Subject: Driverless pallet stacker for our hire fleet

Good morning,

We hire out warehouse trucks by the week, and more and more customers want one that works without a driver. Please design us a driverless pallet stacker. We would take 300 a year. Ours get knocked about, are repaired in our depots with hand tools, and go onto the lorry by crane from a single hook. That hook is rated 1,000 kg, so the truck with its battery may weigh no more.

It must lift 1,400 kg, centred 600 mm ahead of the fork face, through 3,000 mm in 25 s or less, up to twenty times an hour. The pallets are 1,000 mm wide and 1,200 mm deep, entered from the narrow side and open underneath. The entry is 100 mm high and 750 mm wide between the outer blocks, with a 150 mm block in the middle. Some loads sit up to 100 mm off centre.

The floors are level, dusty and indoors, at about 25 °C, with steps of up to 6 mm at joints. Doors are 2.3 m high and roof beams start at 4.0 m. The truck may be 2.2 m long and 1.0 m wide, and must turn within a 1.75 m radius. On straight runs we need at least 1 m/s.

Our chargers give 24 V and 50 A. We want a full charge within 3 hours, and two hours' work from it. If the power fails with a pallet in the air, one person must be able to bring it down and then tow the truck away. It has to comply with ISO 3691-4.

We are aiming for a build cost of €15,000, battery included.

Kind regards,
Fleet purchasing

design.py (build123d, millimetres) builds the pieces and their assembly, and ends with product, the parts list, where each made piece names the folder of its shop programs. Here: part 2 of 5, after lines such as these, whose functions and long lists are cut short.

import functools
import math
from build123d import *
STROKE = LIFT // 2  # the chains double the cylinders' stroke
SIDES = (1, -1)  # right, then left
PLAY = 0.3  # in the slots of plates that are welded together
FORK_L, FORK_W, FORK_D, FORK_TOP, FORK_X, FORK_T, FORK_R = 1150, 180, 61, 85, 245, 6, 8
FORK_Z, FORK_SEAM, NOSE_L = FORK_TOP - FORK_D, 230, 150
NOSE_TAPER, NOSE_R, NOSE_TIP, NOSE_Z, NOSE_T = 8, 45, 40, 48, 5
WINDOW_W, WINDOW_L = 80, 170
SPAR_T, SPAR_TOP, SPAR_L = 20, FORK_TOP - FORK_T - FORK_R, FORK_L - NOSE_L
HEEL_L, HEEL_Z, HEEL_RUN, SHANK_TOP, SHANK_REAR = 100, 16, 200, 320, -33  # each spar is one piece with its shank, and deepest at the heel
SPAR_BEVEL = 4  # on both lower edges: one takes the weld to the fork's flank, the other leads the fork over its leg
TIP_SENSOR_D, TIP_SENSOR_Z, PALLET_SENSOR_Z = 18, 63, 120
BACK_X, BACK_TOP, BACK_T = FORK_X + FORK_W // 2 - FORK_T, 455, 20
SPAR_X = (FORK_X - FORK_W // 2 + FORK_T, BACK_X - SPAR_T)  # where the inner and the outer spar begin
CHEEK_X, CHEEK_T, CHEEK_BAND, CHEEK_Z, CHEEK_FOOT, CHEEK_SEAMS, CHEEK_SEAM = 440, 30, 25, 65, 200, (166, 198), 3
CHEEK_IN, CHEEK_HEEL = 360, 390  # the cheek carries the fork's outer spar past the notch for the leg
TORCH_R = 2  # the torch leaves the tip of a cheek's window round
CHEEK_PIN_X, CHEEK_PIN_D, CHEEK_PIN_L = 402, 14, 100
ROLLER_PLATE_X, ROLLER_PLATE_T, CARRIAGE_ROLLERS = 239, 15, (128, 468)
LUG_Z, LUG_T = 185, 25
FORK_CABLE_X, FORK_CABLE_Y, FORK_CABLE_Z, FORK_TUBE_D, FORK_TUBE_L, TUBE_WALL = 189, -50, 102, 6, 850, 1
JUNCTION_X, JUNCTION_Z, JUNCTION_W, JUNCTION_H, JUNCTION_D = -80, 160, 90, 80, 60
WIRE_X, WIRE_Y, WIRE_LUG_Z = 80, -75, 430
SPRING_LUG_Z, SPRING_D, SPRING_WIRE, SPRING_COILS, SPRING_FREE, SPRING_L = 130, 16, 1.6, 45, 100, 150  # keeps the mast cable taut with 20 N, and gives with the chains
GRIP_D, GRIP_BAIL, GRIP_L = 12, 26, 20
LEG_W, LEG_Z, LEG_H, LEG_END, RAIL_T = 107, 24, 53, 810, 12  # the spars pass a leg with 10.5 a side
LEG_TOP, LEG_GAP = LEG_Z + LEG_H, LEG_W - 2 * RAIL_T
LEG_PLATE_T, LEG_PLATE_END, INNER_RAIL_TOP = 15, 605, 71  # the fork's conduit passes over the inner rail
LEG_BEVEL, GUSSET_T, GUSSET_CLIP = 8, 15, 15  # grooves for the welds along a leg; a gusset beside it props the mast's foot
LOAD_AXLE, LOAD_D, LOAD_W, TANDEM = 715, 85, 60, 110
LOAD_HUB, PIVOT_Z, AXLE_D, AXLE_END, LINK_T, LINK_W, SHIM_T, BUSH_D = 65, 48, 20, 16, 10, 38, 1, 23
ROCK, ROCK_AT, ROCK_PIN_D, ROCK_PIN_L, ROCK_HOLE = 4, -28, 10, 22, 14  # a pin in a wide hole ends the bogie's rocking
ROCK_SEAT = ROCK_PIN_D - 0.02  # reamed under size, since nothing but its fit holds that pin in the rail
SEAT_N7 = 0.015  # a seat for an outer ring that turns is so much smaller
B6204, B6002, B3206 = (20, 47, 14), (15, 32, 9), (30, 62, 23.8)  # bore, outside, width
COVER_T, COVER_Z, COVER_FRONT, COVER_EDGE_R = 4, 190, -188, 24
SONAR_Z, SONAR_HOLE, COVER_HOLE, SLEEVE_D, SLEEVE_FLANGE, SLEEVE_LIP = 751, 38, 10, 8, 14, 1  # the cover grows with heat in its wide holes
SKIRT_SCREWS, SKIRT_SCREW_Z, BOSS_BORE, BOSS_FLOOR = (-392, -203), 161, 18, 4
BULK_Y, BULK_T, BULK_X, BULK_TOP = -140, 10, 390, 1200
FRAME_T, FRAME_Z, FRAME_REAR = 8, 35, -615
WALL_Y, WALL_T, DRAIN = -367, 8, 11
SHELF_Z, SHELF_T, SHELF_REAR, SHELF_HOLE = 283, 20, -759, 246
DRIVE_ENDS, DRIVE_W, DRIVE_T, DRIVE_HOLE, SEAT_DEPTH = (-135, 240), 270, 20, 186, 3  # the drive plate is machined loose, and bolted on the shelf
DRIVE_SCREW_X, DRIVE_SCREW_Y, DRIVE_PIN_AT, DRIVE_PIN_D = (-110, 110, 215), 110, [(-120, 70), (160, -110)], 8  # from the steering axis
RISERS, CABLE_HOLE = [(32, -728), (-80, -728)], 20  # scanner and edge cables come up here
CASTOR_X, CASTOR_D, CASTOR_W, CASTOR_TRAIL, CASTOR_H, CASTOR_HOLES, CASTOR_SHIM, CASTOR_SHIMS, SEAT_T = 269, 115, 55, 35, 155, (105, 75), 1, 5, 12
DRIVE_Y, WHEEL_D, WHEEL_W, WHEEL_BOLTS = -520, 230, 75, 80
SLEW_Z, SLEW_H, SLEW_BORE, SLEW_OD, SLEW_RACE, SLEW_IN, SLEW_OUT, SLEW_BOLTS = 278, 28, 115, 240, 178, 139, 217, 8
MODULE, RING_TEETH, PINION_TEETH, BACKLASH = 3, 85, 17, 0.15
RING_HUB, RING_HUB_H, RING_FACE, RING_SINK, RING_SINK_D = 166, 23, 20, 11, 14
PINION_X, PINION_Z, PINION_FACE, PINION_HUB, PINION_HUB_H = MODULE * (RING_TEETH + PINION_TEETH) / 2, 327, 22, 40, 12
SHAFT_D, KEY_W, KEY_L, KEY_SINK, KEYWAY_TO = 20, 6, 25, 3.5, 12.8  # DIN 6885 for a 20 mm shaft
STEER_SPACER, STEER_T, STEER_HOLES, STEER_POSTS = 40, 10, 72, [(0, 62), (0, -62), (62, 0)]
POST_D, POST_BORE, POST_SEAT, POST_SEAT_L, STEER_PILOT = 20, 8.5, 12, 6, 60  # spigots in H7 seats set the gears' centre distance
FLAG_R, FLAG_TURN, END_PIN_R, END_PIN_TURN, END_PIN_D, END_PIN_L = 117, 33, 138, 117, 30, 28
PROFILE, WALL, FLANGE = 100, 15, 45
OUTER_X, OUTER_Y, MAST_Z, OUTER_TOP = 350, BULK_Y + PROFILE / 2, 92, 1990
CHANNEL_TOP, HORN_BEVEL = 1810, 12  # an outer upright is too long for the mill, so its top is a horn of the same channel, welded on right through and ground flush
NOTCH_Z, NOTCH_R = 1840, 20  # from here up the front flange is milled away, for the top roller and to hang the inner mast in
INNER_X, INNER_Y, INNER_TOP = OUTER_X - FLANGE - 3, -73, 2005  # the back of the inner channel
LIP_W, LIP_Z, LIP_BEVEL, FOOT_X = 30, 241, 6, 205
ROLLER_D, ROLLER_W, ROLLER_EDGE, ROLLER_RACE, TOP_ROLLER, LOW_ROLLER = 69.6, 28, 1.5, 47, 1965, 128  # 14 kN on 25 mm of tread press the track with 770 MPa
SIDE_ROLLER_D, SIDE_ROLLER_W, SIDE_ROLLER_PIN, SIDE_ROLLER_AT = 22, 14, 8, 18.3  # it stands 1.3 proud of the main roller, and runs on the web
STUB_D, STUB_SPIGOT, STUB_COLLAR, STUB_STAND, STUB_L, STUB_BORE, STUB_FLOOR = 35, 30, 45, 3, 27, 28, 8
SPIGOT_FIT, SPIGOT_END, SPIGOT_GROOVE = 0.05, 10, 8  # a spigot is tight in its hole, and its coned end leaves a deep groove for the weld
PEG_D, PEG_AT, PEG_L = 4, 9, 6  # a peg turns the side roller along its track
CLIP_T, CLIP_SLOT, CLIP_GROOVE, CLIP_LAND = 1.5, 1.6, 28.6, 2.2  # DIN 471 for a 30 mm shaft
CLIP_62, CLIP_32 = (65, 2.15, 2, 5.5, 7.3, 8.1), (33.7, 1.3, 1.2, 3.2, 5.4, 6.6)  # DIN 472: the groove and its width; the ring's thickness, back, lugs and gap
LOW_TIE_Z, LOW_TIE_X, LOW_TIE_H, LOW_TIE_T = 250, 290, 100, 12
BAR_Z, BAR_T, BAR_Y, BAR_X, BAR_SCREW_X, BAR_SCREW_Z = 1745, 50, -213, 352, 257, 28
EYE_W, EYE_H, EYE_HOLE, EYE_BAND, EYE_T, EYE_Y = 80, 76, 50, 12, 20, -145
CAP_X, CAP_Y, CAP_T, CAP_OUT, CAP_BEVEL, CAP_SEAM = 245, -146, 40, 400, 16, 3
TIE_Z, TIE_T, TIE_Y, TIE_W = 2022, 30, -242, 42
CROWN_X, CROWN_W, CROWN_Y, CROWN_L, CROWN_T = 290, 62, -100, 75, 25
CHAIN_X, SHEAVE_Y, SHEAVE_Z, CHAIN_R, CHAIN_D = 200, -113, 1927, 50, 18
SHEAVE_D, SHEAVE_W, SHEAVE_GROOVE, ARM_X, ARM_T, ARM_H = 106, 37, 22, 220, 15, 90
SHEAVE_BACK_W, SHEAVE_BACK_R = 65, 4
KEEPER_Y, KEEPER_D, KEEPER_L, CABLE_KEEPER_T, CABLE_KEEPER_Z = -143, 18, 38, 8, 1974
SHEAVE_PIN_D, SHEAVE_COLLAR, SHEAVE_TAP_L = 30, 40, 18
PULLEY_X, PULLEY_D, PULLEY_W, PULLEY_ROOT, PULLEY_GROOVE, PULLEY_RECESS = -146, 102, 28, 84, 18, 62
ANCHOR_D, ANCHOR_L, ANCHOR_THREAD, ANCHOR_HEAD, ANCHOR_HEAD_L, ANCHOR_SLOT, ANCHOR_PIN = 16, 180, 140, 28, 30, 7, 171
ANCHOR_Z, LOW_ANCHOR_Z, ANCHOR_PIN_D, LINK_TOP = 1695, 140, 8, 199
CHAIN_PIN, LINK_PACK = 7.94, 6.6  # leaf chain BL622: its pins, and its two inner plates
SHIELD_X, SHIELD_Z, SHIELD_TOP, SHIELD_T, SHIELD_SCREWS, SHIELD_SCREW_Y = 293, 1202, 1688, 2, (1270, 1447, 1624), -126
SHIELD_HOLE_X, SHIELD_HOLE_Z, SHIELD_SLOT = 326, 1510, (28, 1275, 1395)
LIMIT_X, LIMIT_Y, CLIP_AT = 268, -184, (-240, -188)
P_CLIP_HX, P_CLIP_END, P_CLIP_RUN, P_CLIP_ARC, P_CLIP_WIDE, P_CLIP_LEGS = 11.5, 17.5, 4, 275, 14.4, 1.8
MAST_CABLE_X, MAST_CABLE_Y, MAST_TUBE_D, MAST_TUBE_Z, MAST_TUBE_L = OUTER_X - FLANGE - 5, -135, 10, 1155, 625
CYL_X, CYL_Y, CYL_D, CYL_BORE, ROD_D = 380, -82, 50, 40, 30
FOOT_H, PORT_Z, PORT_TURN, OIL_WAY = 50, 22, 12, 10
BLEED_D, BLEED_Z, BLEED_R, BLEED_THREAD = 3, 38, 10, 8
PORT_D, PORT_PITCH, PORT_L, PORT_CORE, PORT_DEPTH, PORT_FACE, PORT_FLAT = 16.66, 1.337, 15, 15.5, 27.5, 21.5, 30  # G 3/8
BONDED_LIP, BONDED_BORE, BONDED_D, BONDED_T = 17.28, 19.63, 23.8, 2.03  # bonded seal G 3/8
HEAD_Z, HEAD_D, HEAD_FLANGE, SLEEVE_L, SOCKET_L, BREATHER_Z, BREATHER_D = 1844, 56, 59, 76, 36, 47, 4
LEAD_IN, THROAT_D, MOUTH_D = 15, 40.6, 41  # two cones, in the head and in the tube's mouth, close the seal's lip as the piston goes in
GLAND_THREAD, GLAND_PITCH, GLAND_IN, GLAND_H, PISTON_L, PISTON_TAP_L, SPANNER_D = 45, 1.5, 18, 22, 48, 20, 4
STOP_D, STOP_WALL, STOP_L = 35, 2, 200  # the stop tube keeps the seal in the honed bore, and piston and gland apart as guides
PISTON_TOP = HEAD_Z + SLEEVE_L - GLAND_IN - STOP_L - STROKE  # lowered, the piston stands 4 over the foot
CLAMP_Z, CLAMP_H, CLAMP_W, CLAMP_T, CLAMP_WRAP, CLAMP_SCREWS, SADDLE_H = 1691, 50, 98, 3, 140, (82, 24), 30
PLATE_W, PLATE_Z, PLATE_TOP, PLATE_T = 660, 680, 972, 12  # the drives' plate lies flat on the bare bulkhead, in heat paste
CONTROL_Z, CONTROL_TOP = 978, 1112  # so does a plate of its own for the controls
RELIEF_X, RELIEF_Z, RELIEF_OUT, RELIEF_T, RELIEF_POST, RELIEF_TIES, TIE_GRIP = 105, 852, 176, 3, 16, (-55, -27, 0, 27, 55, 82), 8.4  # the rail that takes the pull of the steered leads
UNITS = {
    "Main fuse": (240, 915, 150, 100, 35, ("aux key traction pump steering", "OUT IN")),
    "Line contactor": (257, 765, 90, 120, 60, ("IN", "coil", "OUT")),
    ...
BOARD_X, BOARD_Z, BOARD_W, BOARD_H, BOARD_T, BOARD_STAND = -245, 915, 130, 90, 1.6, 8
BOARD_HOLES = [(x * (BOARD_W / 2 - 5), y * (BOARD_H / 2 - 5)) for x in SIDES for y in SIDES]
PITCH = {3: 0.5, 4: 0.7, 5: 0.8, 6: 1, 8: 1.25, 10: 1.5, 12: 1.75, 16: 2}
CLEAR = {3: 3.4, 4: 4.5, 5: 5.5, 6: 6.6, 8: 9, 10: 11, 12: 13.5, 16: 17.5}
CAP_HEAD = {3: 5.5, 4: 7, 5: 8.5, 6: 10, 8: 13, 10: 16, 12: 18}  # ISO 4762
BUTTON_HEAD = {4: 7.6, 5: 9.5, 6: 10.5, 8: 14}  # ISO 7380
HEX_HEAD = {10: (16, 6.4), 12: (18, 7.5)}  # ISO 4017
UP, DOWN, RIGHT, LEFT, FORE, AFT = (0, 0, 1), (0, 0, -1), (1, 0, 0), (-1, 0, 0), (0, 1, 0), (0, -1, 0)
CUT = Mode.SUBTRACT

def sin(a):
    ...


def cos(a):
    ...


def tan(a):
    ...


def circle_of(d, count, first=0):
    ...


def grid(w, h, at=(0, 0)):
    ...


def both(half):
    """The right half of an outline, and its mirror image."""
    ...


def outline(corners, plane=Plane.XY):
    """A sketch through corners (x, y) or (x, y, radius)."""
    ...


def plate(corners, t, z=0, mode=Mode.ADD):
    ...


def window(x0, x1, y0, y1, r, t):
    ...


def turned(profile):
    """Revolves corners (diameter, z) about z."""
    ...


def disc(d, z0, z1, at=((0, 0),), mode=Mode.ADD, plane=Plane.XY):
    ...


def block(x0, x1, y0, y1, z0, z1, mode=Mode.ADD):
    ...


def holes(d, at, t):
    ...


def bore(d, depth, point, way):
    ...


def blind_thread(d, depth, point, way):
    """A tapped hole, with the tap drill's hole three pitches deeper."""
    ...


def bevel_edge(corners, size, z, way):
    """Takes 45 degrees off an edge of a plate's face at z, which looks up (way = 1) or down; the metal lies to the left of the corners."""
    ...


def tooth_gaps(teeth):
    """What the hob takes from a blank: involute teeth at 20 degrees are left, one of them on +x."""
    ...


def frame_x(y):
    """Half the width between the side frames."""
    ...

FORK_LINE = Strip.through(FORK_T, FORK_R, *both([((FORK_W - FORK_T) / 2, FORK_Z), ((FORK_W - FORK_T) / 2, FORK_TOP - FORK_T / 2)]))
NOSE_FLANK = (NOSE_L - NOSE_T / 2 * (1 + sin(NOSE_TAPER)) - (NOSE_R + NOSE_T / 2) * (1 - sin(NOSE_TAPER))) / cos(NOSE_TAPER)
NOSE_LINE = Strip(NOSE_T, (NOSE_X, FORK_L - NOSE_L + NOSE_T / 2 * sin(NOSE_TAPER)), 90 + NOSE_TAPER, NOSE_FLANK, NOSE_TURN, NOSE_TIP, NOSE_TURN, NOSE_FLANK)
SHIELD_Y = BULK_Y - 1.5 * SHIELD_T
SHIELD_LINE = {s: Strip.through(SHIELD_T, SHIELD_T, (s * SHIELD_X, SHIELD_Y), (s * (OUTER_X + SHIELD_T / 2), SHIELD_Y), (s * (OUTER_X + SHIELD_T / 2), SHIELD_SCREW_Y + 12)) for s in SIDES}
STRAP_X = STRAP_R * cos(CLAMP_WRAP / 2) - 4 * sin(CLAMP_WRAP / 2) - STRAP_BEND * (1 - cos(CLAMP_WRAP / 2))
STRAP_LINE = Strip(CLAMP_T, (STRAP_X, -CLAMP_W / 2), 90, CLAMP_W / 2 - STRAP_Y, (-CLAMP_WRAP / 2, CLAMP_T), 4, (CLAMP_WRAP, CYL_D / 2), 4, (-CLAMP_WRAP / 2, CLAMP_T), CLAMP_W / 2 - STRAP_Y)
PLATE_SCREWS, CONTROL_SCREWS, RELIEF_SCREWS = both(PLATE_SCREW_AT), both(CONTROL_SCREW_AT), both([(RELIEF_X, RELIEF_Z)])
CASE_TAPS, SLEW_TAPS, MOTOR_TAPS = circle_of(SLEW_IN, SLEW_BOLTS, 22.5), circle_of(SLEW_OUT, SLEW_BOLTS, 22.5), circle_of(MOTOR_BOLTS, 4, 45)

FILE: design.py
def make_castor_seat():
    front, rear, relief = WALL_Y - WALL_T, DRIVE_Y - 75, SKIRT_SCREWS[0] - 15
    with BuildPart() as seat:  # its front corner leaves room for a skirt screw
        plate([(CASTOR_X - 75, rear, 15), (frame_x(rear), rear), (frame_x(relief), relief), (frame_x(relief) - 12, relief, 6), (frame_x(relief) - 12, front), (CASTOR_X - 75, front)], SEAT_T)
        holes(10, grid(*CASTOR_HOLES, (CASTOR_X, DRIVE_Y)), SEAT_T)
    return seat.part


def make_castor_shim():
    with BuildPart() as shim:  # one is taken out for each millimetre that the drive tyre has worn
        plate([(x, y, 8) for x, y in both([(68, -53), (68, 53)])], CASTOR_SHIM)
        holes(CLEAR[10], grid(*CASTOR_HOLES), CASTOR_SHIM)
    return shim.part


def rail(top):
    with BuildPart() as bar:
        plate([(WALL_Y, LEG_Z), (LEG_END - 40, LEG_Z), (LEG_END, LEG_Z + 15, 8), (LEG_END, top, 15), (WALL_Y, top)], RAIL_T)
        holes(AXLE_D, [(LOAD_AXLE, PIVOT_Z)], RAIL_T)
        holes(ROCK_SEAT, [(LOAD_AXLE + ROCK_AT, PIVOT_Z)], RAIL_T)
        bore(6, top - PIVOT_Z, (LOAD_AXLE, top, RAIL_T / 2), AFT)
    return bar.part


def make_leg_rail():
    return rail(LEG_TOP)


def make_inner_rail():
    return rail(INNER_RAIL_TOP)


LEG_EDGES = [[(s * LEG_GAP / 2, y) for y in (WALL_Y - LEG_BEVEL, LEG_PLATE_END + LEG_BEVEL)[::s]] for s in SIDES]


def make_leg_plate():
    with BuildPart() as leg:  # its bevelled face lies outside
        block(-LEG_GAP / 2, LEG_GAP / 2, WALL_Y, LEG_PLATE_END, 0, LEG_PLATE_T)
        chamfer(leg.edges().filter_by(Axis.Y).group_by(Axis.Z)[-1], LEG_BEVEL)
    return leg.part


def make_foot_gusset():
    root = FORK_X + LEG_W / 2
    with BuildPart() as gusset:  # under the front flange of an outer upright
        plate([(root, LEG_Z), (OUTER_X - GUSSET_CLIP, LEG_Z), (OUTER_X, LEG_Z + GUSSET_CLIP), (OUTER_X, LEG_TOP), (root, LEG_TOP)], GUSSET_T)
    return gusset.part


def make_bogie_link():
    axles = [(s * TANDEM / 2, LOAD_D / 2 - PIVOT_Z) for s in SIDES]
    with BuildPart() as link:
        with BuildSketch():
            with Locations((0, -2)):
                SlotCenterToCenter(TANDEM, LINK_W + 6)
        extrude(amount=LINK_T)
        holes(AXLE_END, axles, LINK_T)
        holes(BUSH_D, [(0, 0)], LINK_T)
        holes(ROCK_HOLE, [(ROCK_AT, 0)], LINK_T)
    return link.part


def pin_profile(length, *end):
    """A pin whose two ends are alike."""
    return [(0, 0), *end, *[(d, length - z) for d, z in reversed(end)], (0, length)]


BOGIE_W = LOAD_W + 2 * SHIM_T + 2 * LINK_T
BOGIE_AXLE = pin_profile(BOGIE_W, (AXLE_END - 2, 0), (AXLE_END + 0.04, 1), (AXLE_END + 0.04, LINK_T), (AXLE_D - 1, LINK_T), (AXLE_D + 0.01, LINK_T + 0.5))  # pressed into its links; k5 under the bearings
BOGIE_PIN = pin_profile(LEG_W, (AXLE_D - 2, 0), (AXLE_D - 0.05, 1))


def make_bogie_axle():
    with BuildPart() as axle:
        turned(BOGIE_AXLE)
    return axle.part


def make_bogie_pin():
    with BuildPart() as pin:
        turned(BOGIE_PIN)
    return pin.part


def round_bar(d, length):
    with BuildPart() as bar:
        disc(d, 0, length)
    return bar.part


def flat_bar(w, h, length):
    with BuildPart() as bar:
        block(-w / 2, w / 2, -h / 2, h / 2, 0, length)
    return bar.part


def tubing(d, wall, length):
    with BuildPart() as tube:
        disc(d, 0, length)
        holes(d - 2 * wall, [(0, 0)], length)
    return tube.part


def make_end_pin():  # the gearbox meets these just past the ends of the steering range; they are welded under the shelf
    return round_bar(END_PIN_D, END_PIN_L)


# ================================================================ steering gear
RING_H, RING_D = RING_HUB_H + RING_FACE, MODULE * (RING_TEETH + 2)
RING_OUT = [(RING_HUB, 0), (RING_HUB, RING_HUB_H), (RING_D, RING_HUB_H), (RING_D, RING_H)]
RING_BORE = [(SLEW_BORE + 2, RING_H), (SLEW_BORE, RING_H - 1), (SLEW_BORE, 1), (SLEW_BORE + 2, 0)]
PINION_H, PINION_D = PINION_FACE + PINION_HUB_H, MODULE * (PINION_TEETH + 2)
PINION_OUT = [(PINION_D, 0), (PINION_D, PINION_FACE), (PINION_HUB, PINION_FACE), (PINION_HUB, PINION_H - 0.5), (PINION_HUB - 1, PINION_H)]
PINION_BORE = [(SHAFT_D + 1, PINION_H), (SHAFT_D, PINION_H - 0.5), (SHAFT_D, 0.5), (SHAFT_D + 1, 0)]
FLAG = (FLAG_R * cos(FLAG_TURN), FLAG_R * sin(FLAG_TURN))  # the zero sensor finds a screw's head here


def make_gear_ring():
    with BuildPart() as ring:
        turned(RING_OUT + RING_BORE)
        with Locations(*[(x, y, RING_H) for x, y in CASE_TAPS]):
            CounterBoreHole(CLEAR[8] / 2, RING_SINK_D / 2, RING_SINK)
        disc(8, RING_HUB_H, RING_H, MOTOR_TAPS, CUT)
        disc(6, RING_HUB_H, RING_H, [FLAG], CUT)
        extrude(Pos(0, 0, RING_HUB_H) * tooth_gaps(RING_TEETH), amount=RING_FACE, dir=UP, mode=CUT, clean=False)
    return ring.part


def make_pinion():
    with BuildPart() as pinion:
        turned(PINION_OUT + PINION_BORE)
        block(0, KEYWAY_TO, -KEY_W / 2, KEY_W / 2, 0, PINION_H, CUT)
        bore(6, PINION_HUB / 2, (0, 0, PINION_H - PINION_HUB_H / 2), LEFT)
        extrude(tooth_gaps(PINION_TEETH), amount=PINION_FACE, dir=UP, mode=CUT, clean=False)
    return pinion.part


def make_steering_plate():
    sensor = (FLAG[0] - PINION_X, FLAG[1])
    with BuildPart() as mount:
        plate([(-48, -76, 10), (40, -76, 20), (76, -20, 20), (76, 20, 20), (40, 82, 20), (-70, 82, 10), (-70, 55, 10), (-48, 30, 20)], STEER_T)
        holes(STEER_PILOT, [(0, 0)], STEER_T)
        holes(CLEAR[8], STEER_POSTS, STEER_T)
        holes(POST_SEAT, STEER_POSTS, POST_SEAT_L)
        holes(6, grid(STEER_HOLES, STEER_HOLES), STEER_T)
        holes(12, [sensor], STEER_T)
    return mount.part


POST_END = [(POST_BORE, 1 - POST_SEAT_L), (POST_SEAT - 1, 1 - POST_SEAT_L), (POST_SEAT - 0.02, 1.5 - POST_SEAT_L), (POST_SEAT - 0.02, 0), (POST_D, 0)]
POST = [*POST_END, *[(d, STEER_SPACER - z) for d, z in reversed(POST_END)]]


def make_steering_spacer():
    with BuildPart() as post:
        turned(POST)
    return post.part


# ================================================================ outer mast
def make_mast_foot():
    with BuildPart() as foot:  # it lies across the leg, and is welded to its rail and its top plate
        plate([(FOOT_X, BULK_Y), (CYL_X + CYL_D / 2 - 1, BULK_Y), (CYL_X + CYL_D / 2 - 1, CYL_Y + 32, 10), (OUTER_X, BULK_Y + PROFILE), (FOOT_X, BULK_Y + PROFILE, 15)], MAST_Z - LEG_TOP)
        holes(20.3, [(CYL_X, CYL_Y)], MAST_Z - LEG_TOP)
    return foot.part


def channel(length):
    """The mast's profile, with its back on y = 0."""
    block(-PROFILE / 2, PROFILE / 2, 0, FLANGE, 0, length)
    block(WALL - PROFILE / 2, PROFILE / 2 - WALL, WALL, FLANGE, 0, length, CUT)


def outer_upright(s):
    with BuildPart() as upright:
        channel(CHANNEL_TOP - MAST_Z)
        for z in SHIELD_SCREWS:
            blind_thread(5, 9, (s * (SHIELD_SCREW_Y - OUTER_Y), 0, z - MAST_Z), FORE)
    return upright.part


def make_right_upright():
    return outer_upright(1)


def make_left_upright():
    return outer_upright(-1)


HORN_L = OUTER_TOP - CHANNEL_TOP


def roller_horn(s):
    notch = NOTCH_Z - CHANNEL_TOP
    with BuildPart() as horn:  # web and rear flange run on unbroken to the top roller
        channel(HORN_L)
        for edge in horn_edges():
            bevel_edge(edge, HORN_BEVEL, 0, -1)
        extrude(outline([(WALL, notch, NOTCH_R), (2 * FLANGE, notch), (2 * FLANGE, HORN_L + 1), (WALL, HORN_L + 1)], Plane.YZ), amount=s * PROFILE, mode=CUT)
        bore(STUB_SPIGOT, WALL, (s * (INNER_Y - OUTER_Y), 0, TOP_ROLLER - CHANNEL_TOP), FORE)
    return horn.part


def horn_edges():
    """The three outer edges of a horn's foot; its weld fills their bevels, and is sealed from inside."""
    half, past = PROFILE / 2, HORN_BEVEL
    return [[(-half, FLANGE + past), (-half, -past)], [(-half - past, 0), (half + past, 0)], [(half, -past), (half, FLANGE + past)]]


def make_right_roller_horn():
    return roller_horn(1)


def make_left_roller_horn():
    return roller_horn(-1)


LIMIT_SCREWS = [(LIMIT_X + s * 15, LIMIT_Y) for s in SIDES]


def make_crossbar():
    with BuildPart() as bar:
        plate(both([(BAR_X - 17, BAR_Y, 24), (BAR_X - 17, BAR_Y + 28), (BAR_X, BAR_Y + 28), (BAR_X, BULK_Y)]), BAR_T)
        holes(CLEAR[16], [(s * CHAIN_X, SHEAVE_Y - CHAIN_R) for s in SIDES], BAR_T)
        for s in SIDES:
            blind_thread(8, 16, (s * BAR_SCREW_X, BAR_Y, BAR_SCREW_Z), FORE)
            bore(8, 12, (s * BAR_X, BULK_Y - 12, 24), (-s, 0, 0))
        for x, y in (*LIMIT_SCREWS, (CLIP_AT[0], CLIP_AT[1] - P_CLIP_HX)):
            blind_thread(5, 10, (x, y, BAR_T), DOWN)
    return bar.part


def make_mast_conduit():  # keeps a cable off the moving inner mast
    return tubing(MAST_TUBE_D, TUBE_WALL, MAST_TUBE_L)


def make_lifting_eye():
    with BuildPart() as eye:  # a crane lifts the whole truck by it; its foot is welded all round
        plate(both([(EYE_W / 2, 0), (EYE_W / 2 - 5, EYE_H, EYE_W / 2 - 6)]), EYE_T)
        holes(EYE_HOLE, [(0, EYE_H - EYE_BAND - EYE_HOLE / 2)], EYE_T)
    return eye.part


def make_saddle():
    with BuildPart() as saddle:
        block(OUTER_X - CYL_X, OUTER_X - CYL_X + SADDLE_H, -CLAMP_W / 2, CLAMP_W / 2, 0, CLAMP_H)
        holes(CYL_D, [(0, 0)], CLAMP_H)
        block(0, CYL_D, -CYL_D / 2, CYL_D / 2, 0, CLAMP_H, CUT)
        for y, z in grid(*CLAMP_SCREWS, (0, CLAMP_H / 2)):
            blind_thread(6, 15, (OUTER_X - CYL_X + SADDLE_H, y, z), LEFT)
    return saddle.part


def make_strap():
    with BuildPart() as strap:
        STRAP_LINE.sheet(0, CLAMP_H)
        for y, z in grid(*CLAMP_SCREWS, (0, CLAMP_H / 2)):
            bore(CLEAR[6], CLAMP_T, (STRAP_X - CLAMP_T / 2, y, z), RIGHT)
    return strap.part


def shield(s):
    """Keeps fingers out of the gap between the uprights, and covers the mast's cables."""
    width, low, high = SHIELD_SLOT
    with BuildPart() as sheet:
        SHIELD_LINE[s].sheet(SHIELD_Z, SHIELD_TOP)
        bore(12, SHIELD_T, (s * SHIELD_HOLE_X, SHIELD_Y - SHIELD_T / 2, SHIELD_HOLE_Z), FORE)
        block(s * SHIELD_HOLE_X - width / 2, s * SHIELD_HOLE_X + width / 2, SHIELD_Y - SHIELD_T, SHIELD_Y + SHIELD_T, low, high, CUT)
        for z in SHIELD_SCREWS:
            bore(CLEAR[5], SHIELD_T, (s * OUTER_X, SHIELD_SCREW_Y, z), (s, 0, 0))
    return sheet.part


def make_right_shield():
    return shield(1)


def make_left_shield():
    return shield(-1)


def stub_root(deep, collar, stand):
    """A welded stub's spigot, which lies under z = 0 and goes right through its plate, and its collar. The groove round its end is welded full and ground flush."""
    return [(0, -deep), (SPIGOT_END, -deep), (STUB_SPIGOT + SPIGOT_FIT, SPIGOT_GROOVE - deep), (STUB_SPIGOT + SPIGOT_FIT, 0), (collar, 0), (collar, stand)]


STUB = [*stub_root(WALL, STUB_COLLAR, STUB_STAND), (STUB_D - 0.02, STUB_STAND), (STUB_D - 0.02, STUB_L - 0.5), (STUB_D - 1, STUB_L)]  # g6 under the roller, which slides on by hand


def make_stub():
    with BuildPart() as stub:
        turned([*STUB, (0, STUB_L)])
        disc(STUB_BORE, STUB_FLOOR, STUB_L, mode=CUT)  # takes the side roller's holder
        bore(PEG_D, PEG_L, (PEG_AT, 0, STUB_FLOOR), DOWN)
    return stub.part


# ================================================================ inner mast: its rolled J-section is a channel with a welded lip
INNER_L, LIP_L = INNER_TOP - MAST_Z, INNER_TOP - LIP_Z


def inner_upright(s):
    with BuildPart() as upright:
        channel(INNER_L)
        bore(STUB_SPIGOT, WALL, (s * (OUTER_Y - INNER_Y), 0, LOW_ROLLER - MAST_Z), FORE)
    return upright.part


def make_right_inner_upright():
    return inner_upright(1)


def make_left_inner_upright():
    return inner_upright(-1)


LIP = [(LIP_W, 0), (LIP_W, WALL), (LIP_BEVEL, WALL), (0, WALL - LIP_BEVEL), (0, LIP_BEVEL), (LIP_BEVEL, 0)]


def make_mast_lip():
    with BuildPart() as lip:  # the top roller bears on it; its welds lie in the two bevels and are ground flush, and the upright is straightened after them
        extrude(outline(LIP, Plane.YZ), amount=LIP_L, dir=RIGHT)
    return lip.part


def make_low_tie():
    return flat_bar(LOW_TIE_H, LOW_TIE_T, 2 * LOW_TIE_X)


def cap_edge(s):
    return [(s * x, CAP_Y) for x in (CAP_X - CAP_BEVEL, CAP_OUT + CAP_BEVEL)[::s]]


def mast_cap(s):
    corner, front = CAP_Y + 34, INNER_Y + PROFILE / 2 + 6
    corners = [(CAP_X, CAP_Y, 3), (CAP_OUT - 22, CAP_Y), (CAP_OUT, corner), (CAP_OUT - CAP_SEAM, corner + CAP_SEAM), (CAP_OUT, corner + 2 * CAP_SEAM), (CAP_OUT, CYL_Y + 26), (CAP_OUT - 45, front), (CAP_X, front)]
    with BuildPart() as cap:
        plate([(s * x, *rest) for x, *rest in corners], CAP_T)
        bevel_edge(cap_edge(s), CAP_BEVEL, 0, -1)
        holes(CLEAR[12], [(s * CYL_X, CYL_Y)], CAP_T)
    return cap.part


def make_right_cap():
    return mast_cap(1)


def make_left_cap():
    return mast_cap(-1)


def make_crown():
    with BuildPart() as crown:
        plate([(x, y, 4) for x, y in both([(CROWN_W / 2, 0), (CROWN_W / 2, CROWN_L)])], CROWN_T)
    return crown.part


def make_top_tie():
    with BuildPart() as tie:  # its middle stands back from the sling on the lifting eye
        plate(both([(190, TIE_Y), (278, CAP_Y - 62), (334, CAP_Y - 7), (334, CAP_Y), (CAP_X, CAP_Y), (CAP_X, SHEAVE_Y + 2), (CHAIN_X - 18, SHEAVE_Y + 2, 10), (CHAIN_X - 40, TIE_Y + TIE_W, 30)]), TIE_T)
    return tie.part


ARM_REAR = INNER_Y - PROFILE / 2 - WALL


def make_sheave_arm():
    low, high = SHEAVE_Z - ARM_H / 2, SHEAVE_Z + ARM_H / 2
    with BuildPart() as arm:
        plate([(ARM_REAR, low), (SHEAVE_Y + 30, low, 15), (SHEAVE_Y + 30, high, 20), (ARM_REAR + 20, high, 10), (ARM_REAR + 20, TIE_Z), (ARM_REAR, TIE_Z)], ARM_T)
        holes(STUB_SPIGOT, [(SHEAVE_Y, SHEAVE_Z)], ARM_T)
    return arm.part


def make_sheave_back():
    with BuildPart() as back:
        plate([(x, y, SHEAVE_BACK_R) for x, y in both([(SHEAVE_BACK_W / 2, -WALL / 2), (SHEAVE_BACK_W / 2, WALL / 2)])], ARM_H)
    return back.part


def make_keeper():
    return round_bar(KEEPER_D, KEEPER_L)


def make_cable_keeper():
    root, tip = KEEPER_D / 2 - CHAIN_X, PULLEY_X + PULLEY_W / 2
    with BuildPart() as keeper:  # it stands closer to the pulley's rim than half the cable
        plate([(root, TIE_Z), (root, TIE_Z - KEEPER_L), (tip - PULLEY_W - 10, TIE_Z - KEEPER_L), (tip - PULLEY_W, CABLE_KEEPER_Z), (tip, CABLE_KEEPER_Z), (tip, TIE_Z, 4)], CABLE_KEEPER_T)
    return keeper.part


SHEAVE_STAND = ARM_X - CHAIN_X - B3206[2] / 2
CLIP_Z = SHEAVE_STAND + B3206[2]

SHEAVE_PIN = [*stub_root(ARM_T, SHEAVE_COLLAR, SHEAVE_STAND), (SHEAVE_PIN_D, SHEAVE_STAND), (SHEAVE_PIN_D, CLIP_Z), (CLIP_GROOVE, CLIP_Z), (CLIP_GROOVE, CLIP_Z + CLIP_SLOT), (SHEAVE_PIN_D, CLIP_Z + CLIP_SLOT),
              (SHEAVE_PIN_D, CLIP_Z + CLIP_SLOT + CLIP_LAND - 0.5), (SHEAVE_PIN_D - 1, CLIP_Z + CLIP_SLOT + CLIP_LAND), (0, CLIP_Z + CLIP_SLOT + CLIP_LAND)]


def make_sheave_pin():
    with BuildPart() as pin:
        turned(SHEAVE_PIN)
        blind_thread(10, SHEAVE_TAP_L, (0, 0, SHEAVE_PIN[-1][1]), DOWN)
    return pin.part


def wheel_profile(d, w, root, groove):
    """The outside of a flanged wheel, from z = -w / 2 up."""
    return [(d - 2, -w / 2), (d, 1 - w / 2), (d, -groove / 2), (root, -groove / 2), (root, groove / 2), (d, groove / 2), (d, w / 2 - 1), (d - 2, w / 2)]


SHEAVE_RIM = wheel_profile(SHEAVE_D, SHEAVE_W, 2 * CHAIN_R - CHAIN_D, SHEAVE_GROOVE)
SHEAVE_BORE = [(B3206[1] + 2, SHEAVE_W / 2), (B3206[1] - SEAT_N7, SHEAVE_W / 2 - 1), (B3206[1] - SEAT_N7, -B3206[2] / 2), (55, -B3206[2] / 2), (55, -SHEAVE_W / 2)]
PULLEY_RIM = wheel_profile(PULLEY_D, PULLEY_W, PULLEY_ROOT, PULLEY_GROOVE)
PULLEY_BORE = [(PULLEY_RECESS, PULLEY_W / 2), (PULLEY_RECESS, PULLEY_W / 2 - 5), (B6002[1] + 1, PULLEY_W / 2 - 5), (B6002[1] - 3 * SEAT_N7, PULLEY_W / 2 - 5.5), (B6002[1] - 3 * SEAT_N7, -B6002[2] / 2), (27, -B6002[2] / 2), (27, -PULLEY_W / 2)]
SHEAVE_CLIP, PULLEY_CLIP = [(clip[0], bearing[2] / 2, bearing[2] / 2 + clip[1]) for clip, bearing in ((CLIP_62, B3206), (CLIP_32, B6002))]  # grooves, from the bearing's face
PULLEY_ROOT_X = SHEAVE_PIN[-1][1] - ARM_X
PULLEY_STAND = PULLEY_X - B6002[2] / 2 - PULLEY_ROOT_X
PULLEY_AXLE = [(10.5, 0), (19, 0), (20, 0.5), (20, PULLEY_STAND), (B6002[0], PULLEY_STAND), (B6002[0], PULLEY_STAND + B6002[2] - 0.3), (B6002[0] - 0.6, PULLEY_STAND + B6002[2]), (10.5, PULLEY_STAND + B6002[2])]


def make_sheave():
    with BuildPart() as sheave:
        turned(SHEAVE_RIM + SHEAVE_BORE)
        disc(*SHEAVE_CLIP, mode=CUT)
    return sheave.part


def make_pulley():
    with BuildPart() as pulley:
        turned(PULLEY_RIM + PULLEY_BORE)
        disc(*PULLEY_CLIP, mode=CUT)
    return pulley.part


def make_pulley_axle():
    with BuildPart() as axle:
        turned(PULLEY_AXLE)
    return axle.part


ANCHOR_NECK = ANCHOR_L - ANCHOR_HEAD_L
ANCHOR = [(0, 0), (ANCHOR_D - 3, 0), (ANCHOR_D, 1.5), (ANCHOR_D, ANCHOR_NECK - 3), (ANCHOR_HEAD, ANCHOR_NECK + 3), (ANCHOR_HEAD, ANCHOR_L), (0, ANCHOR_L)]
ANCHOR_FLOOR = ANCHOR_PIN - CHAIN_D / 2 - 1


def make_anchor():
    with BuildPart() as anchor:
        turned(ANCHOR)
        block(-ANCHOR_SLOT / 2, ANCHOR_SLOT / 2, -ANCHOR_HEAD, ANCHOR_HEAD, ANCHOR_FLOOR, ANCHOR_L, CUT)
        bore(ANCHOR_PIN_D, ANCHOR_HEAD, (-ANCHOR_HEAD / 2, 0, ANCHOR_PIN), RIGHT)
    return anchor.part


# ================================================================ lift cylinders
TUBE_Z = MAST_Z + FOOT_H
TUBE_L, ROD_L = HEAD_Z + SOCKET_L - TUBE_Z, INNER_TOP - PISTON_TOP
FOOT = [(0, -10), (18, -10), (20, -9), (20, 0), (CYL_D, 0), (CYL_D, FOOT_H), (CYL_BORE - 0.2, FOOT_H), (CYL_BORE - 0.2, FOOT_H + 7), (CYL_BORE - 2.2, FOOT_H + 8), (0, FOOT_H + 8)]
SLEEVE_OUT = [(HEAD_FLANGE, 0), (HEAD_FLANGE, 4), (HEAD_D, 5.5), (HEAD_D, SLEEVE_L)]
GLAND_CORE, THREAD_Z = 43.4, SLEEVE_L - GLAND_IN - 2
SLEEVE_IN = [(GLAND_THREAD, SLEEVE_L), (GLAND_THREAD, THREAD_Z), (GLAND_THREAD + 0.5, THREAD_Z), (GLAND_THREAD + 0.5, THREAD_Z - 4), (GLAND_CORE, THREAD_Z - 4),
             (GLAND_CORE, SOCKET_L + 1 + (GLAND_CORE - THROAT_D) / 2 / tan(LEAD_IN)), (THROAT_D, SOCKET_L + 1), (THROAT_D, SOCKET_L), (CYL_D + 0.2, SOCKET_L), (CYL_D + 0.2, 0)]
TUBE_MOUTH = [(MOUTH_D, TUBE_L), (CYL_BORE, TUBE_L - (MOUTH_D - CYL_BORE) / 2 / tan(LEAD_IN))]
SEAL_H, SEAL_SLOT, SEAL_LIP, PISTON_SEAL_Z, WIPER_H = 7, 8, 33, 4, 7
BAND_Z, BAND_W, BAND_ROOT, GUIDE_D, GUIDE_L = 26, 9.7, 37, 34, 30  # the piston's guide band and the rod's bush, which both run dry
GUIDE_Z = GLAND_H - WIPER_H - GUIDE_L
GLAND_OUT = [(GLAND_THREAD - 2, -GLAND_IN), (GLAND_THREAD, 1 - GLAND_IN), (GLAND_THREAD, -4), (GLAND_THREAD - 2.4, -4), (GLAND_THREAD - 2.4, 0), (HEAD_D, 0), (HEAD_D, GLAND_H - 1), (HEAD_D - 2, GLAND_H)]
GLAND_BORE = [(CYL_BORE + 1, GLAND_H), (CYL_BORE, GLAND_H - 0.5), (CYL_BORE, GLAND_H - WIPER_H), (GUIDE_D + 1, GLAND_H - WIPER_H), (GUIDE_D, GLAND_H - WIPER_H - 0.5), (GUIDE_D, GUIDE_Z), (ROD_D + 1, GUIDE_Z), (ROD_D + 1, -GLAND_IN)]
PISTON_D = CYL_BORE - 0.5
PISTON_OUT = [(0, 0), (ROD_D - 1, 0), (SEAL_LIP, PISTON_SEAL_Z - 1), (SEAL_LIP, PISTON_SEAL_Z), (ROD_D, PISTON_SEAL_Z), (ROD_D, PISTON_SEAL_Z + SEAL_SLOT), (PISTON_D, PISTON_SEAL_Z + SEAL_SLOT),
              (PISTON_D, BAND_Z), (BAND_ROOT, BAND_Z), (BAND_ROOT, BAND_Z + BAND_W), (PISTON_D, BAND_Z + BAND_W), (PISTON_D, PISTON_L - 1), (PISTON_D - 2, PISTON_L), (0, PISTON_L)]  # the seal is stretched over the lip
BLEED_MOUTH = (0, CYL_D / 2, BLEED_Z)
BLEED_WAYS = [(CYL_D / 2 - BLEED_R, BLEED_MOUTH, AFT), (FOOT[-1][1] - BLEED_Z + BLEED_D, (0, BLEED_R, FOOT[-1][1]), DOWN)]  # with the piston down, oil sweeps the air out this way


def make_cylinder_foot():
    with BuildPart() as foot:
        turned(FOOT)
        disc(OIL_WAY, PORT_Z, FOOT[-1][1], mode=CUT)
        block(-CYL_D / 2, CYL_D / 2, -CYL_D, -PORT_FACE, PORT_Z - PORT_FLAT / 2, PORT_Z + PORT_FLAT / 2, CUT)  # the bonded seal's face
        bore(PORT_D, PORT_L, (0, -PORT_FACE, PORT_Z), FORE)
        bore(PORT_CORE, PORT_DEPTH, (0, -PORT_FACE, PORT_Z), FORE)
        blind_thread(6, BLEED_THREAD, BLEED_MOUTH, AFT)
        for way in BLEED_WAYS:
            bore(BLEED_D, *way)
    return foot.part


def make_cylinder_tube():
    with BuildPart() as tube:
        turned([(CYL_BORE, 0), (CYL_D, 0), (CYL_D, TUBE_L), *TUBE_MOUTH])
    return tube.part


def make_stop_tube():
    return tubing(STOP_D, STOP_WALL, STOP_L)


def make_cylinder_head():
    with BuildPart() as head:
        turned(SLEEVE_OUT + SLEEVE_IN)
        bore(BREATHER_D, (HEAD_D - CYL_BORE) / 2, (HEAD_D / 2, 0, BREATHER_Z), LEFT)  # the room above the piston breathes here
    return head.part


def make_gland():
    with BuildPart() as gland:
        turned(GLAND_OUT + GLAND_BORE)
        disc(SPANNER_D, GLAND_H - SPANNER_D, GLAND_H, circle_of(48, 2), CUT)  # for a pin spanner
    return gland.part


def make_piston():
    with BuildPart() as piston:
        turned(PISTON_OUT)
        blind_thread(12, PISTON_TAP_L, (0, 0, PISTON_L), DOWN)
    return piston.part


def make_rod():
    with BuildPart() as rod:
        disc(ROD_D, 0, ROD_L)
        blind_thread(12, 24, (0, 0, 0), UP)
        blind_thread(12, 24, (0, 0, ROD_L), DOWN)
    return rod.part


# ================================================================ carriage and forks
JUNCTION_SCREWS = [(JUNCTION_X, JUNCTION_Z + JUNCTION_H / 2 + 10), (JUNCTION_X + JUNCTION_W / 2 + 10, JUNCTION_Z)]
FORK_ROOF = FORK_TOP - FORK_T


def make_back_plate():
    inner, outer = SPAR_X
    with BuildPart() as back:  # it stands on the spars, and bridges the legs between them
        plate(both([(inner - PLAY, FORK_Z), (inner - PLAY, FORK_TOP), (inner + SPAR_T + PLAY, FORK_TOP), (inner + SPAR_T + PLAY, FORK_ROOF),
                    (outer - PLAY, FORK_ROOF), (outer - PLAY, FORK_TOP), (BACK_X, FORK_TOP), (BACK_X, BACK_TOP)]), BACK_T)
        window(-130, 130, 240, 400, 40, BACK_T)
        holes(5, JUNCTION_SCREWS, BACK_T)
        holes(TIP_SENSOR_D, [(0, PALLET_SENSOR_Z)], BACK_T)
    return back.part


def make_cheek():
    radius = CHEEK_X - BACK_X
    spring = BACK_TOP - radius  # where the arch begins
    with BuildPart() as cheek:
        with BuildSketch():
            with Locations((BACK_X, spring)):
                Circle(radius)
                Circle(radius - CHEEK_BAND, mode=CUT)
                Rectangle(CHEEK_IN - BACK_X, radius - CHEEK_BAND, align=Align.MIN)
                Rectangle(radius, radius, align=Align.MIN, mode=Mode.INTERSECT)
        extrude(amount=CHEEK_T)
        plate([(BACK_X, HEEL_Z), (CHEEK_HEEL - 40, HEEL_Z), (CHEEK_HEEL, CHEEK_Z), (CHEEK_X, CHEEK_Z), (CHEEK_X, spring), (CHEEK_X - CHEEK_BAND, spring), (CHEEK_X - CHEEK_BAND, CHEEK_FOOT),
               (CHEEK_IN, CHEEK_FOOT), (CHEEK_IN, spring), (BACK_X, spring)], CHEEK_T)
        fillet(cheek.edges().filter_by(Axis.Z).sort_by_distance((CHEEK_IN, BACK_TOP - CHEEK_BAND, 0))[0], TORCH_R)
        for z in CHEEK_SEAMS:  # the seams across its outer edge
            plate([(CHEEK_X, z - CHEEK_SEAM), (CHEEK_X, z + CHEEK_SEAM), (CHEEK_X - CHEEK_SEAM, z)], CHEEK_T, mode=CUT)
    return cheek.part


CHEEK_PIN = [(0, 0), (CHEEK_PIN_D, 0), (CHEEK_PIN_D, CHEEK_PIN_L - 3), (CHEEK_PIN_D - 6, CHEEK_PIN_L), (0, CHEEK_PIN_L)]


def make_cheek_pin():
    with BuildPart() as pin:
        turned(CHEEK_PIN)
    return pin.part


def make_roller_plate():
    rear, top = INNER_Y - 35, INNER_TOP - STROKE  # at full lift its top meets the cap
    with BuildPart() as carrier:  # lowered, it stands on the mast's foot
        plate([(rear, MAST_Z, 10), (-BACK_T - 18, MAST_Z), (-BACK_T - 8, FORK_ROOF), (-BACK_T, FORK_ROOF), (-BACK_T, BACK_TOP), (-BACK_T - 30, top), (rear, top, 10)], ROLLER_PLATE_T)
        holes(STUB_SPIGOT, [(INNER_Y, z) for z in CARRIAGE_ROLLERS], ROLLER_PLATE_T)
    return carrier.part


def make_anchor_lug():
    with BuildPart() as lug:
        block(SPAR_X[0] + SPAR_T, ROLLER_PLATE_X, -95, -BACK_T, 0, LUG_T)
        holes(CLEAR[16], [(CHAIN_X, SHEAVE_Y + CHAIN_R)], LUG_T)
    return lug.part


def make_wire_lug():
    with BuildPart() as lug:
        plate(both([(15, WIRE_Y - 15, 10), (15, -BACK_T)]), FRAME_T)
        holes(FRAME_T, [(0, WIRE_Y + FRAME_T / 2 + 0.5)], FRAME_T)  # for the hook of the height encoder's wire, or of the cable's spring
    return lug.part


def make_cable_spring():
    return tubing(SPRING_D, SPRING_WIRE, SPRING_L)


def make_fork():
    with BuildPart() as fork:  # z runs along the fork
        FORK_LINE.sheet(0, FORK_L - NOSE_L)
        with BuildSketch(Plane.XZ.offset(-FORK_TOP)):
            with Locations((0, LOAD_AXLE)):
                RectangleRounded(WINDOW_W, WINDOW_L, 12)
        extrude(amount=FORK_T, mode=CUT)
        for s in SIDES:  # the notch that a spar's heel fills, and the joint between the flanks of heel and blade
            block(s * (FORK_W / 2 - FORK_T - SPAR_T - PLAY), s * FORK_W / 2, SPAR_TOP - 1, FORK_TOP, 0, HEEL_L + PLAY, CUT)
            block(s * (FORK_W / 2 - FORK_T - FORK_R), s * FORK_W / 2, FORK_Z, FORK_TOP, FORK_SEAM - FORK_T / 2, FORK_SEAM + FORK_T / 2, CUT)
    return fork.part


SPAR_SOLE = [(-100, HEEL_Z), (HEEL_L / 2, HEEL_Z), (HEEL_RUN, FORK_Z), (SPAR_L + SPAR_BEVEL, FORK_Z)]


def spar(*rear):
    """The blade, the heel and the front of the shank; rear is the shank's back, from the top down."""
    plate([*SPAR_SOLE[1:3], (SPAR_L, FORK_Z), (SPAR_L, SPAR_TOP), (HEEL_L, SPAR_TOP), (HEEL_L, FORK_TOP), (-BACK_T, FORK_TOP), (-BACK_T, SHANK_TOP), *rear], SPAR_T)
    for z, way in ((0, -1), (SPAR_T, 1)):
        bevel_edge(SPAR_SOLE, SPAR_BEVEL, z, way)


def make_spar():
    with BuildPart() as outer:  # its shank passes the top roller with 5 to spare
        spar((SHANK_REAR, SHANK_TOP, 10), (SHANK_REAR, HEEL_Z, 8))
    return outer.part


def make_inner_spar():
    with BuildPart() as inner:
        spar((-40, SHANK_TOP), (-100, 230, 20), (-100, 150, 20), (-45, HEEL_Z, 8))
        holes(CABLE_HOLE, [(FORK_CABLE_Y, FORK_CABLE_Z)], SPAR_T)
    return inner.part


def make_fork_conduit():  # keeps the tip sensor's cable off the leg and its rollers
    return tubing(FORK_TUBE_D, TUBE_WALL, FORK_TUBE_L)


def make_nose_top():
    with BuildPart() as top:
        extrude(NOSE_LINE.inside(-NOSE_T / 2), amount=FORK_T, dir=UP)
        corner = top.vertices().sort_by(Axis.X)[-1]
        block(-corner.X, corner.X, FORK_L - NOSE_L, corner.Y, 0, FORK_T)
    return top.part


def make_nose_rim():
    with BuildPart() as rim:
        NOSE_LINE.sheet(NOSE_Z, FORK_TOP - FORK_T)
        for end, root in ((0, NOSE_FLANK - 10), (NOSE_LINE.length, NOSE_LINE.length - NOSE_FLANK + 10)):  # the flanks deepen, to ride into a pallet
            (a, left), (b, _) = NOSE_LINE.at(end), NOSE_LINE.at(root)
            wedge = Face(Wire.make_polygon([a + Vector(0, 0, NOSE_Z), a + Vector(0, 0, FORK_Z + 2), b + Vector(0, 0, NOSE_Z)]))
            extrude(wedge, amount=NOSE_T / 2, dir=left, both=True)
        NOSE_LINE.pierce(TIP_SENSOR_D, NOSE_LINE.length / 2, TIP_SENSOR_Z)
    return rim.part


# ================================================================ electrical plate and board
def unit_screws(name):
    _, _, w, h, _, _ = UNITS[name]
    return grid(w - 14, h - 24) if w >= 150 else [(s * (w / 2 - 7), 0) for s in SIDES]


def unit_terminals(name):
    _, _, w, h, _, rows = UNITS[name]
    return {word: ((k + 0.5 - len(row.split()) / 2) * (w - 34) / len(row.split()), (len(rows) / 2 - i - 0.5) * (h - 6) / len(rows)) for i, row in enumerate(rows) for k, word in enumerate(row.split())}


def screws_of(names):
    return [(UNITS[name][0] + x, UNITS[name][1] + z) for name in names for x, z in unit_screws(name)]


BOARD_SCREWS = [(BOARD_X + x, BOARD_Z + z) for x, z in BOARD_HOLES]
RELIEF_L = RELIEF_OUT - RELIEF_T
CONTROLS = [name for name, (_, z, *_) in UNITS.items() if z > CONTROL_Z]
POWER_UNITS = [name for name in UNITS if name not in CONTROLS]


def make_electrical_plate():
    with BuildPart() as sheet:  # it spreads the drives' heat into the bulkhead
        plate(both([(PLATE_W / 2, PLATE_Z, 8), (PLATE_W / 2, PLATE_TOP, 8)]), PLATE_T)
        holes(CLEAR[8], PLATE_SCREWS, PLATE_T)
        holes(5, screws_of(POWER_UNITS), PLATE_T)
        holes(3, BOARD_SCREWS, PLATE_T)
        holes(CLEAR[6], RELIEF_SCREWS, PLATE_T)
    return sheet.part


def make_control_plate():
    with BuildPart() as sheet:
        plate(both([(PLATE_W / 2, CONTROL_Z, 8), (PLATE_W / 2, CONTROL_TOP, 8)]), PLATE_T)
        holes(CLEAR[8], CONTROL_SCREWS, PLATE_T)
        holes(5, screws_of(CONTROLS), PLATE_T)
    return sheet.part


def make_relief_post():
    with BuildPart() as post:
        disc(RELIEF_POST, 0, RELIEF_L)
        blind_thread(6, 16, (0, 0, 0), UP)
        blind_thread(6, 16, (0, 0, RELIEF_L), DOWN)
    return post.part


def make_relief_rail():
    with BuildPart() as rail:
        plate([(x, y, 6) for x, y in both([(RELIEF_X + 10, -10), (RELIEF_X + 10, 10)])], RELIEF_T)
        holes(CLEAR[6], [(s * RELIEF_X, 0) for s in SIDES], RELIEF_T)
        holes(5, [(x + s * (TIE_GRIP / 2 + 1), 0) for x in RELIEF_TIES for s in SIDES], RELIEF_T)
    return rail.part


def make_board():
    with BuildPart() as board:
        block(-BOARD_W / 2, BOARD_W / 2, -BOARD_H / 2, BOARD_H / 2, 0, BOARD_T)
        holes(3.2, BOARD_HOLES, BOARD_T)
    return board.part


# ================================================================ bought: fasteners, seals, and bearings, which are drawn as rings without their balls
def hexagon(af, z0, z1, mode=Mode.ADD):
    plate(circle_of(af / cos(30), 6), z1 - z0, z0, mode)


def shank(d, length):
    turned([(0, 0), (d, 0), (d, 0.1 * d - length), (0.8 * d, -length), (0, -length)])


@functools.cache
def make_cap_screw(d, length):
    with BuildPart() as screw:
        shank(d, length)
        turned([(0, 0), (CAP_HEAD[d], 0), (CAP_HEAD[d], 0.9 * d), (CAP_HEAD[d] - 0.2 * d, d), (0, d)])
        hexagon(round(0.8 * d), 0.45 * d, d, CUT)
    return screw.part


@functools.cache
def make_button_screw(d, length):
    with BuildPart() as screw:
        shank(d, length)
        turned([(0, 0), (BUTTON_HEAD[d], 0), (BUTTON_HEAD[d], 0.08 * d), (0.9 * BUTTON_HEAD[d], 0.22 * d), (0.5 * BUTTON_HEAD[d], 0.55 * d), (0, 0.55 * d)])
        hexagon(d - 2, 0.2 * d, d, CUT)
    return screw.part


@functools.cache
def make_hex_bolt(d, length):
    with BuildPart() as bolt:
        shank(d, length)
        hexagon(HEX_HEAD[d][0], 0, HEX_HEAD[d][1])
    return bolt.part


def make_set_screw(d, length):
    with BuildPart() as screw:
        shank(d, length)
        hexagon(d / 2, -0.4 * length, 0, CUT)
    return screw.part


def make_nut(af, d, height):
    with BuildPart() as nut:
        hexagon(af, 0, height)
        holes(d, [(0, 0)], height)
    return nut.part


def make_ring(bore_d, outside, height):
    """Washers, shims, spacers, bushes and bearing rings."""
    with BuildPart() as ring:
        disc(outside, 0, height)
        holes(bore_d, [(0, 0)], height)
    return ring.part


def make_cover_sleeve():
    with BuildPart() as sleeve:  # takes the screw's force past the plastic
        turned([(6.4, -COVER_T), (SLEEVE_D, -COVER_T), (SLEEVE_D, 0), (SLEEVE_FLANGE, 0), (SLEEVE_FLANGE, SLEEVE_LIP), (6.4, SLEEVE_LIP)])
    return sleeve.part


def race(size):
    return size[0] + 0.32 * (size[1] - size[0])


def make_inner_ring(size):
    return make_ring(size[0], race(size), size[2])


def make_outer_ring(size):
    return make_ring(race(size) + 0.1, size[1], size[2])


def make_roller_inner():
    end, floor = STUB_L - STUB_STAND + 0.5, STUB_FLOOR - STUB_STAND + 0.5
    with BuildPart() as ring:  # closed by the holder of the side roller
        turned([(STUB_D, 0), (ROLLER_RACE, 0), (ROLLER_RACE, ROLLER_W - 0.5), (0, ROLLER_W - 0.5), (0, floor), (STUB_BORE - 0.2, floor), (STUB_BORE - 0.2, end), (STUB_D, end)])
        disc(PEG_D - 0.1, 0, floor, [(PEG_AT, 0)])
        block(-SIDE_ROLLER_D / 2 - 0.3, SIDE_ROLLER_D / 2 + 0.3, -SIDE_ROLLER_W / 2 - 0.1, SIDE_ROLLER_W / 2 + 0.1, SIDE_ROLLER_AT - SIDE_ROLLER_D / 2 - 0.3, ROLLER_W, CUT)
        disc(SIDE_ROLLER_PIN - 0.05, -SIDE_ROLLER_W / 2 - 1, SIDE_ROLLER_W / 2 + 1, [(0, SIDE_ROLLER_AT)], plane=Plane.XZ)
    return ring.part


def make_roller_tyre():
    with BuildPart() as tyre:
        turned([(ROLLER_RACE + 0.1, 0), (ROLLER_D - 2 * ROLLER_EDGE, 0), (ROLLER_D, ROLLER_EDGE), (ROLLER_D, ROLLER_W - ROLLER_EDGE), (ROLLER_D - 2 * ROLLER_EDGE, ROLLER_W), (ROLLER_RACE + 0.1, ROLLER_W)])
    return tyre.part


def make_circlip():
    with BuildPart() as clip:
        disc(CLIP_GROOVE + 5.6, 0, CLIP_T, [(0, 0.7)])
        block(-6.1, 6.1, -CLIP_GROOVE / 2 - 4.5, 0, 0, CLIP_T)
        holes(CLIP_GROOVE, [(0, 0)], CLIP_T)
        block(-2.1, 2.1, -CLIP_GROOVE, 0, 0, CLIP_T, CUT)
    return clip.part


def make_bore_clip(size):
    groove, _, t, back, lug, gap = size
    with BuildPart() as clip:
        disc(groove, 0, t)
        holes(groove - 1.6 * back, [(0, -0.2 * back)], t)
        block(-gap / 2 - 5, gap / 2 + 5, -groove, lug - groove / 2, 0, t)
        disc(groove, 0, t, mode=Mode.INTERSECT)
        block(-gap / 2, gap / 2, -groove, 0, 0, t, CUT)
    return clip.part


def make_e_clip():
    with BuildPart() as clip:  # DIN 6799, size 6
        disc(12, 0, 0.7)
        holes(6, [(0, 0)], 0.7)
        block(0, 6, -2.6, 2.6, 0, 0.7, CUT)
    return clip.part


def make_anchor_pin():
    groove = ANCHOR_HEAD + 0.3
    with BuildPart() as pin:  # its head lies under z = 0
        turned([(0, -2), (11, -2), (11, 0), (CHAIN_PIN, 0), (CHAIN_PIN, groove), (6, groove), (6, groove + 0.75), (CHAIN_PIN, groove + 0.75), (CHAIN_PIN, groove + 2), (CHAIN_PIN - 1, groove + 2.7), (0, groove + 2.7)])
    return pin.part


def make_rock_pin():
    with BuildPart() as pin:  # a puller goes into its thread, to free the bogie for a spare one
        turned(pin_profile(ROCK_PIN_L, (ROCK_PIN_D - 1, 0), (ROCK_PIN_D + 0.01, 1)))
        blind_thread(6, 10, (0, 0, 0), UP)
    return pin.part


def make_spring_pin():
    length, wall = DRIVE_T + SHELF_T, 1.5
    with BuildPart() as pin:  # drawn closed in its hole, from z = 0 down
        with Locations((0, 0, -length / 2)):
            Cylinder(DRIVE_PIN_D / 2, length)
            chamfer(pin.edges().filter_by(GeomType.CIRCLE), 1.8, wall / 2)
            Cylinder(DRIVE_PIN_D / 2 - wall, length, mode=CUT)
        block(-0.48, 0.48, -DRIVE_PIN_D, 0, -length, 0, CUT)
    return pin.part


BLEED_SEAT = BLEED_THREAD + 3 * PITCH[6]


def make_bleed_screw():
    with BuildPart() as screw:  # its cone shuts the bleed way
        turned([(0, -BLEED_SEAT - 0.5), (BLEED_D - 1, -BLEED_SEAT - 0.5), (BLEED_D + 1.4, 0.7 - BLEED_SEAT), (BLEED_D + 1.4, -6), (6, -6), (6, 1), (4.5, 1), (4.5, 9), (5.5, 9), (4, 11), (0, 11)])
        hexagon(7, 1, 5)
    return screw.part


def make_cable_grip():
    with BuildPart() as grip:  # the spring hooks into its bail, and the cable leaves between the bail's legs
        block(-1, 1, -GRIP_D / 2, GRIP_D / 2, 0, GRIP_BAIL)
        block(-1, 1, 2 - GRIP_D / 2, GRIP_D / 2 - 2, 2, GRIP_BAIL, CUT)
        disc(GRIP_D + 1, GRIP_BAIL, GRIP_BAIL + GRIP_L)
        disc(6, GRIP_BAIL, GRIP_BAIL + GRIP_L, mode=CUT)
    return grip.part


def make_bonded_lip():
    with BuildPart() as lip:  # free, it stands 0.3 proud of its steel ring
        turned([(BONDED_LIP, 0.6), (BONDED_LIP + 0.6, -0.3), (BONDED_LIP + 1.2, -0.3), (BONDED_BORE - 0.02, 0), (BONDED_BORE - 0.02, BONDED_T), (BONDED_LIP + 1.2, BONDED_T + 0.3), (BONDED_LIP + 0.6, BONDED_T + 0.3), (BONDED_LIP, BONDED_T - 0.6)])
    return lip.part


def make_cable_bush():
    with BuildPart() as bush:  # its flange stands on z = 0
        turned([(8, -8), (CABLE_HOLE - 1, -8), (CABLE_HOLE + 0.4, -6), (CABLE_HOLE + 0.4, 0), (CABLE_HOLE + 5, 0), (CABLE_HOLE + 5, 2), (8, 2)])
    return bush.part


def make_conduit_grommet():
    bore_d = MAST_TUBE_D - 2 * TUBE_WALL
    with BuildPart() as grommet:  # its flange stands on the tube's end
        turned([(6.2, -6), (bore_d - 0.4, -6), (bore_d + 0.2, -5), (bore_d + 0.2, 0), (MAST_TUBE_D - 0.2, 0), (MAST_TUBE_D - 0.2, 2), (7, 2), (6.2, 1)])
    return grommet.part


def make_cable_tie():
    band = lambda out: both([(TIE_GRIP / 2 + out, -RELIEF_T - out, 0.3 + out), (TIE_GRIP / 2 + out, TIE_GRIP + out, TIE_GRIP / 2 - 0.2 + out)])
    with BuildPart() as tie:  # drawn closed round a lead, through the rail
        plate(band(1.1), 3.6, -1.8)
        block(-3, 3, -RELIEF_T - 5, -RELIEF_T - 1, -3, 3)
        plate(band(0), 3.6, -1.8, CUT)
    return tie.part


def make_key():
    with BuildPart() as key:
        with BuildSketch():
            SlotOverall(KEY_L, KEY_W)
        extrude(amount=KEY_W)
        chamfer(key.faces().sort_by(Axis.Z)[0].edges() + key.faces().sort_by(Axis.Z)[-1].edges(), 0.3)
    return key.part
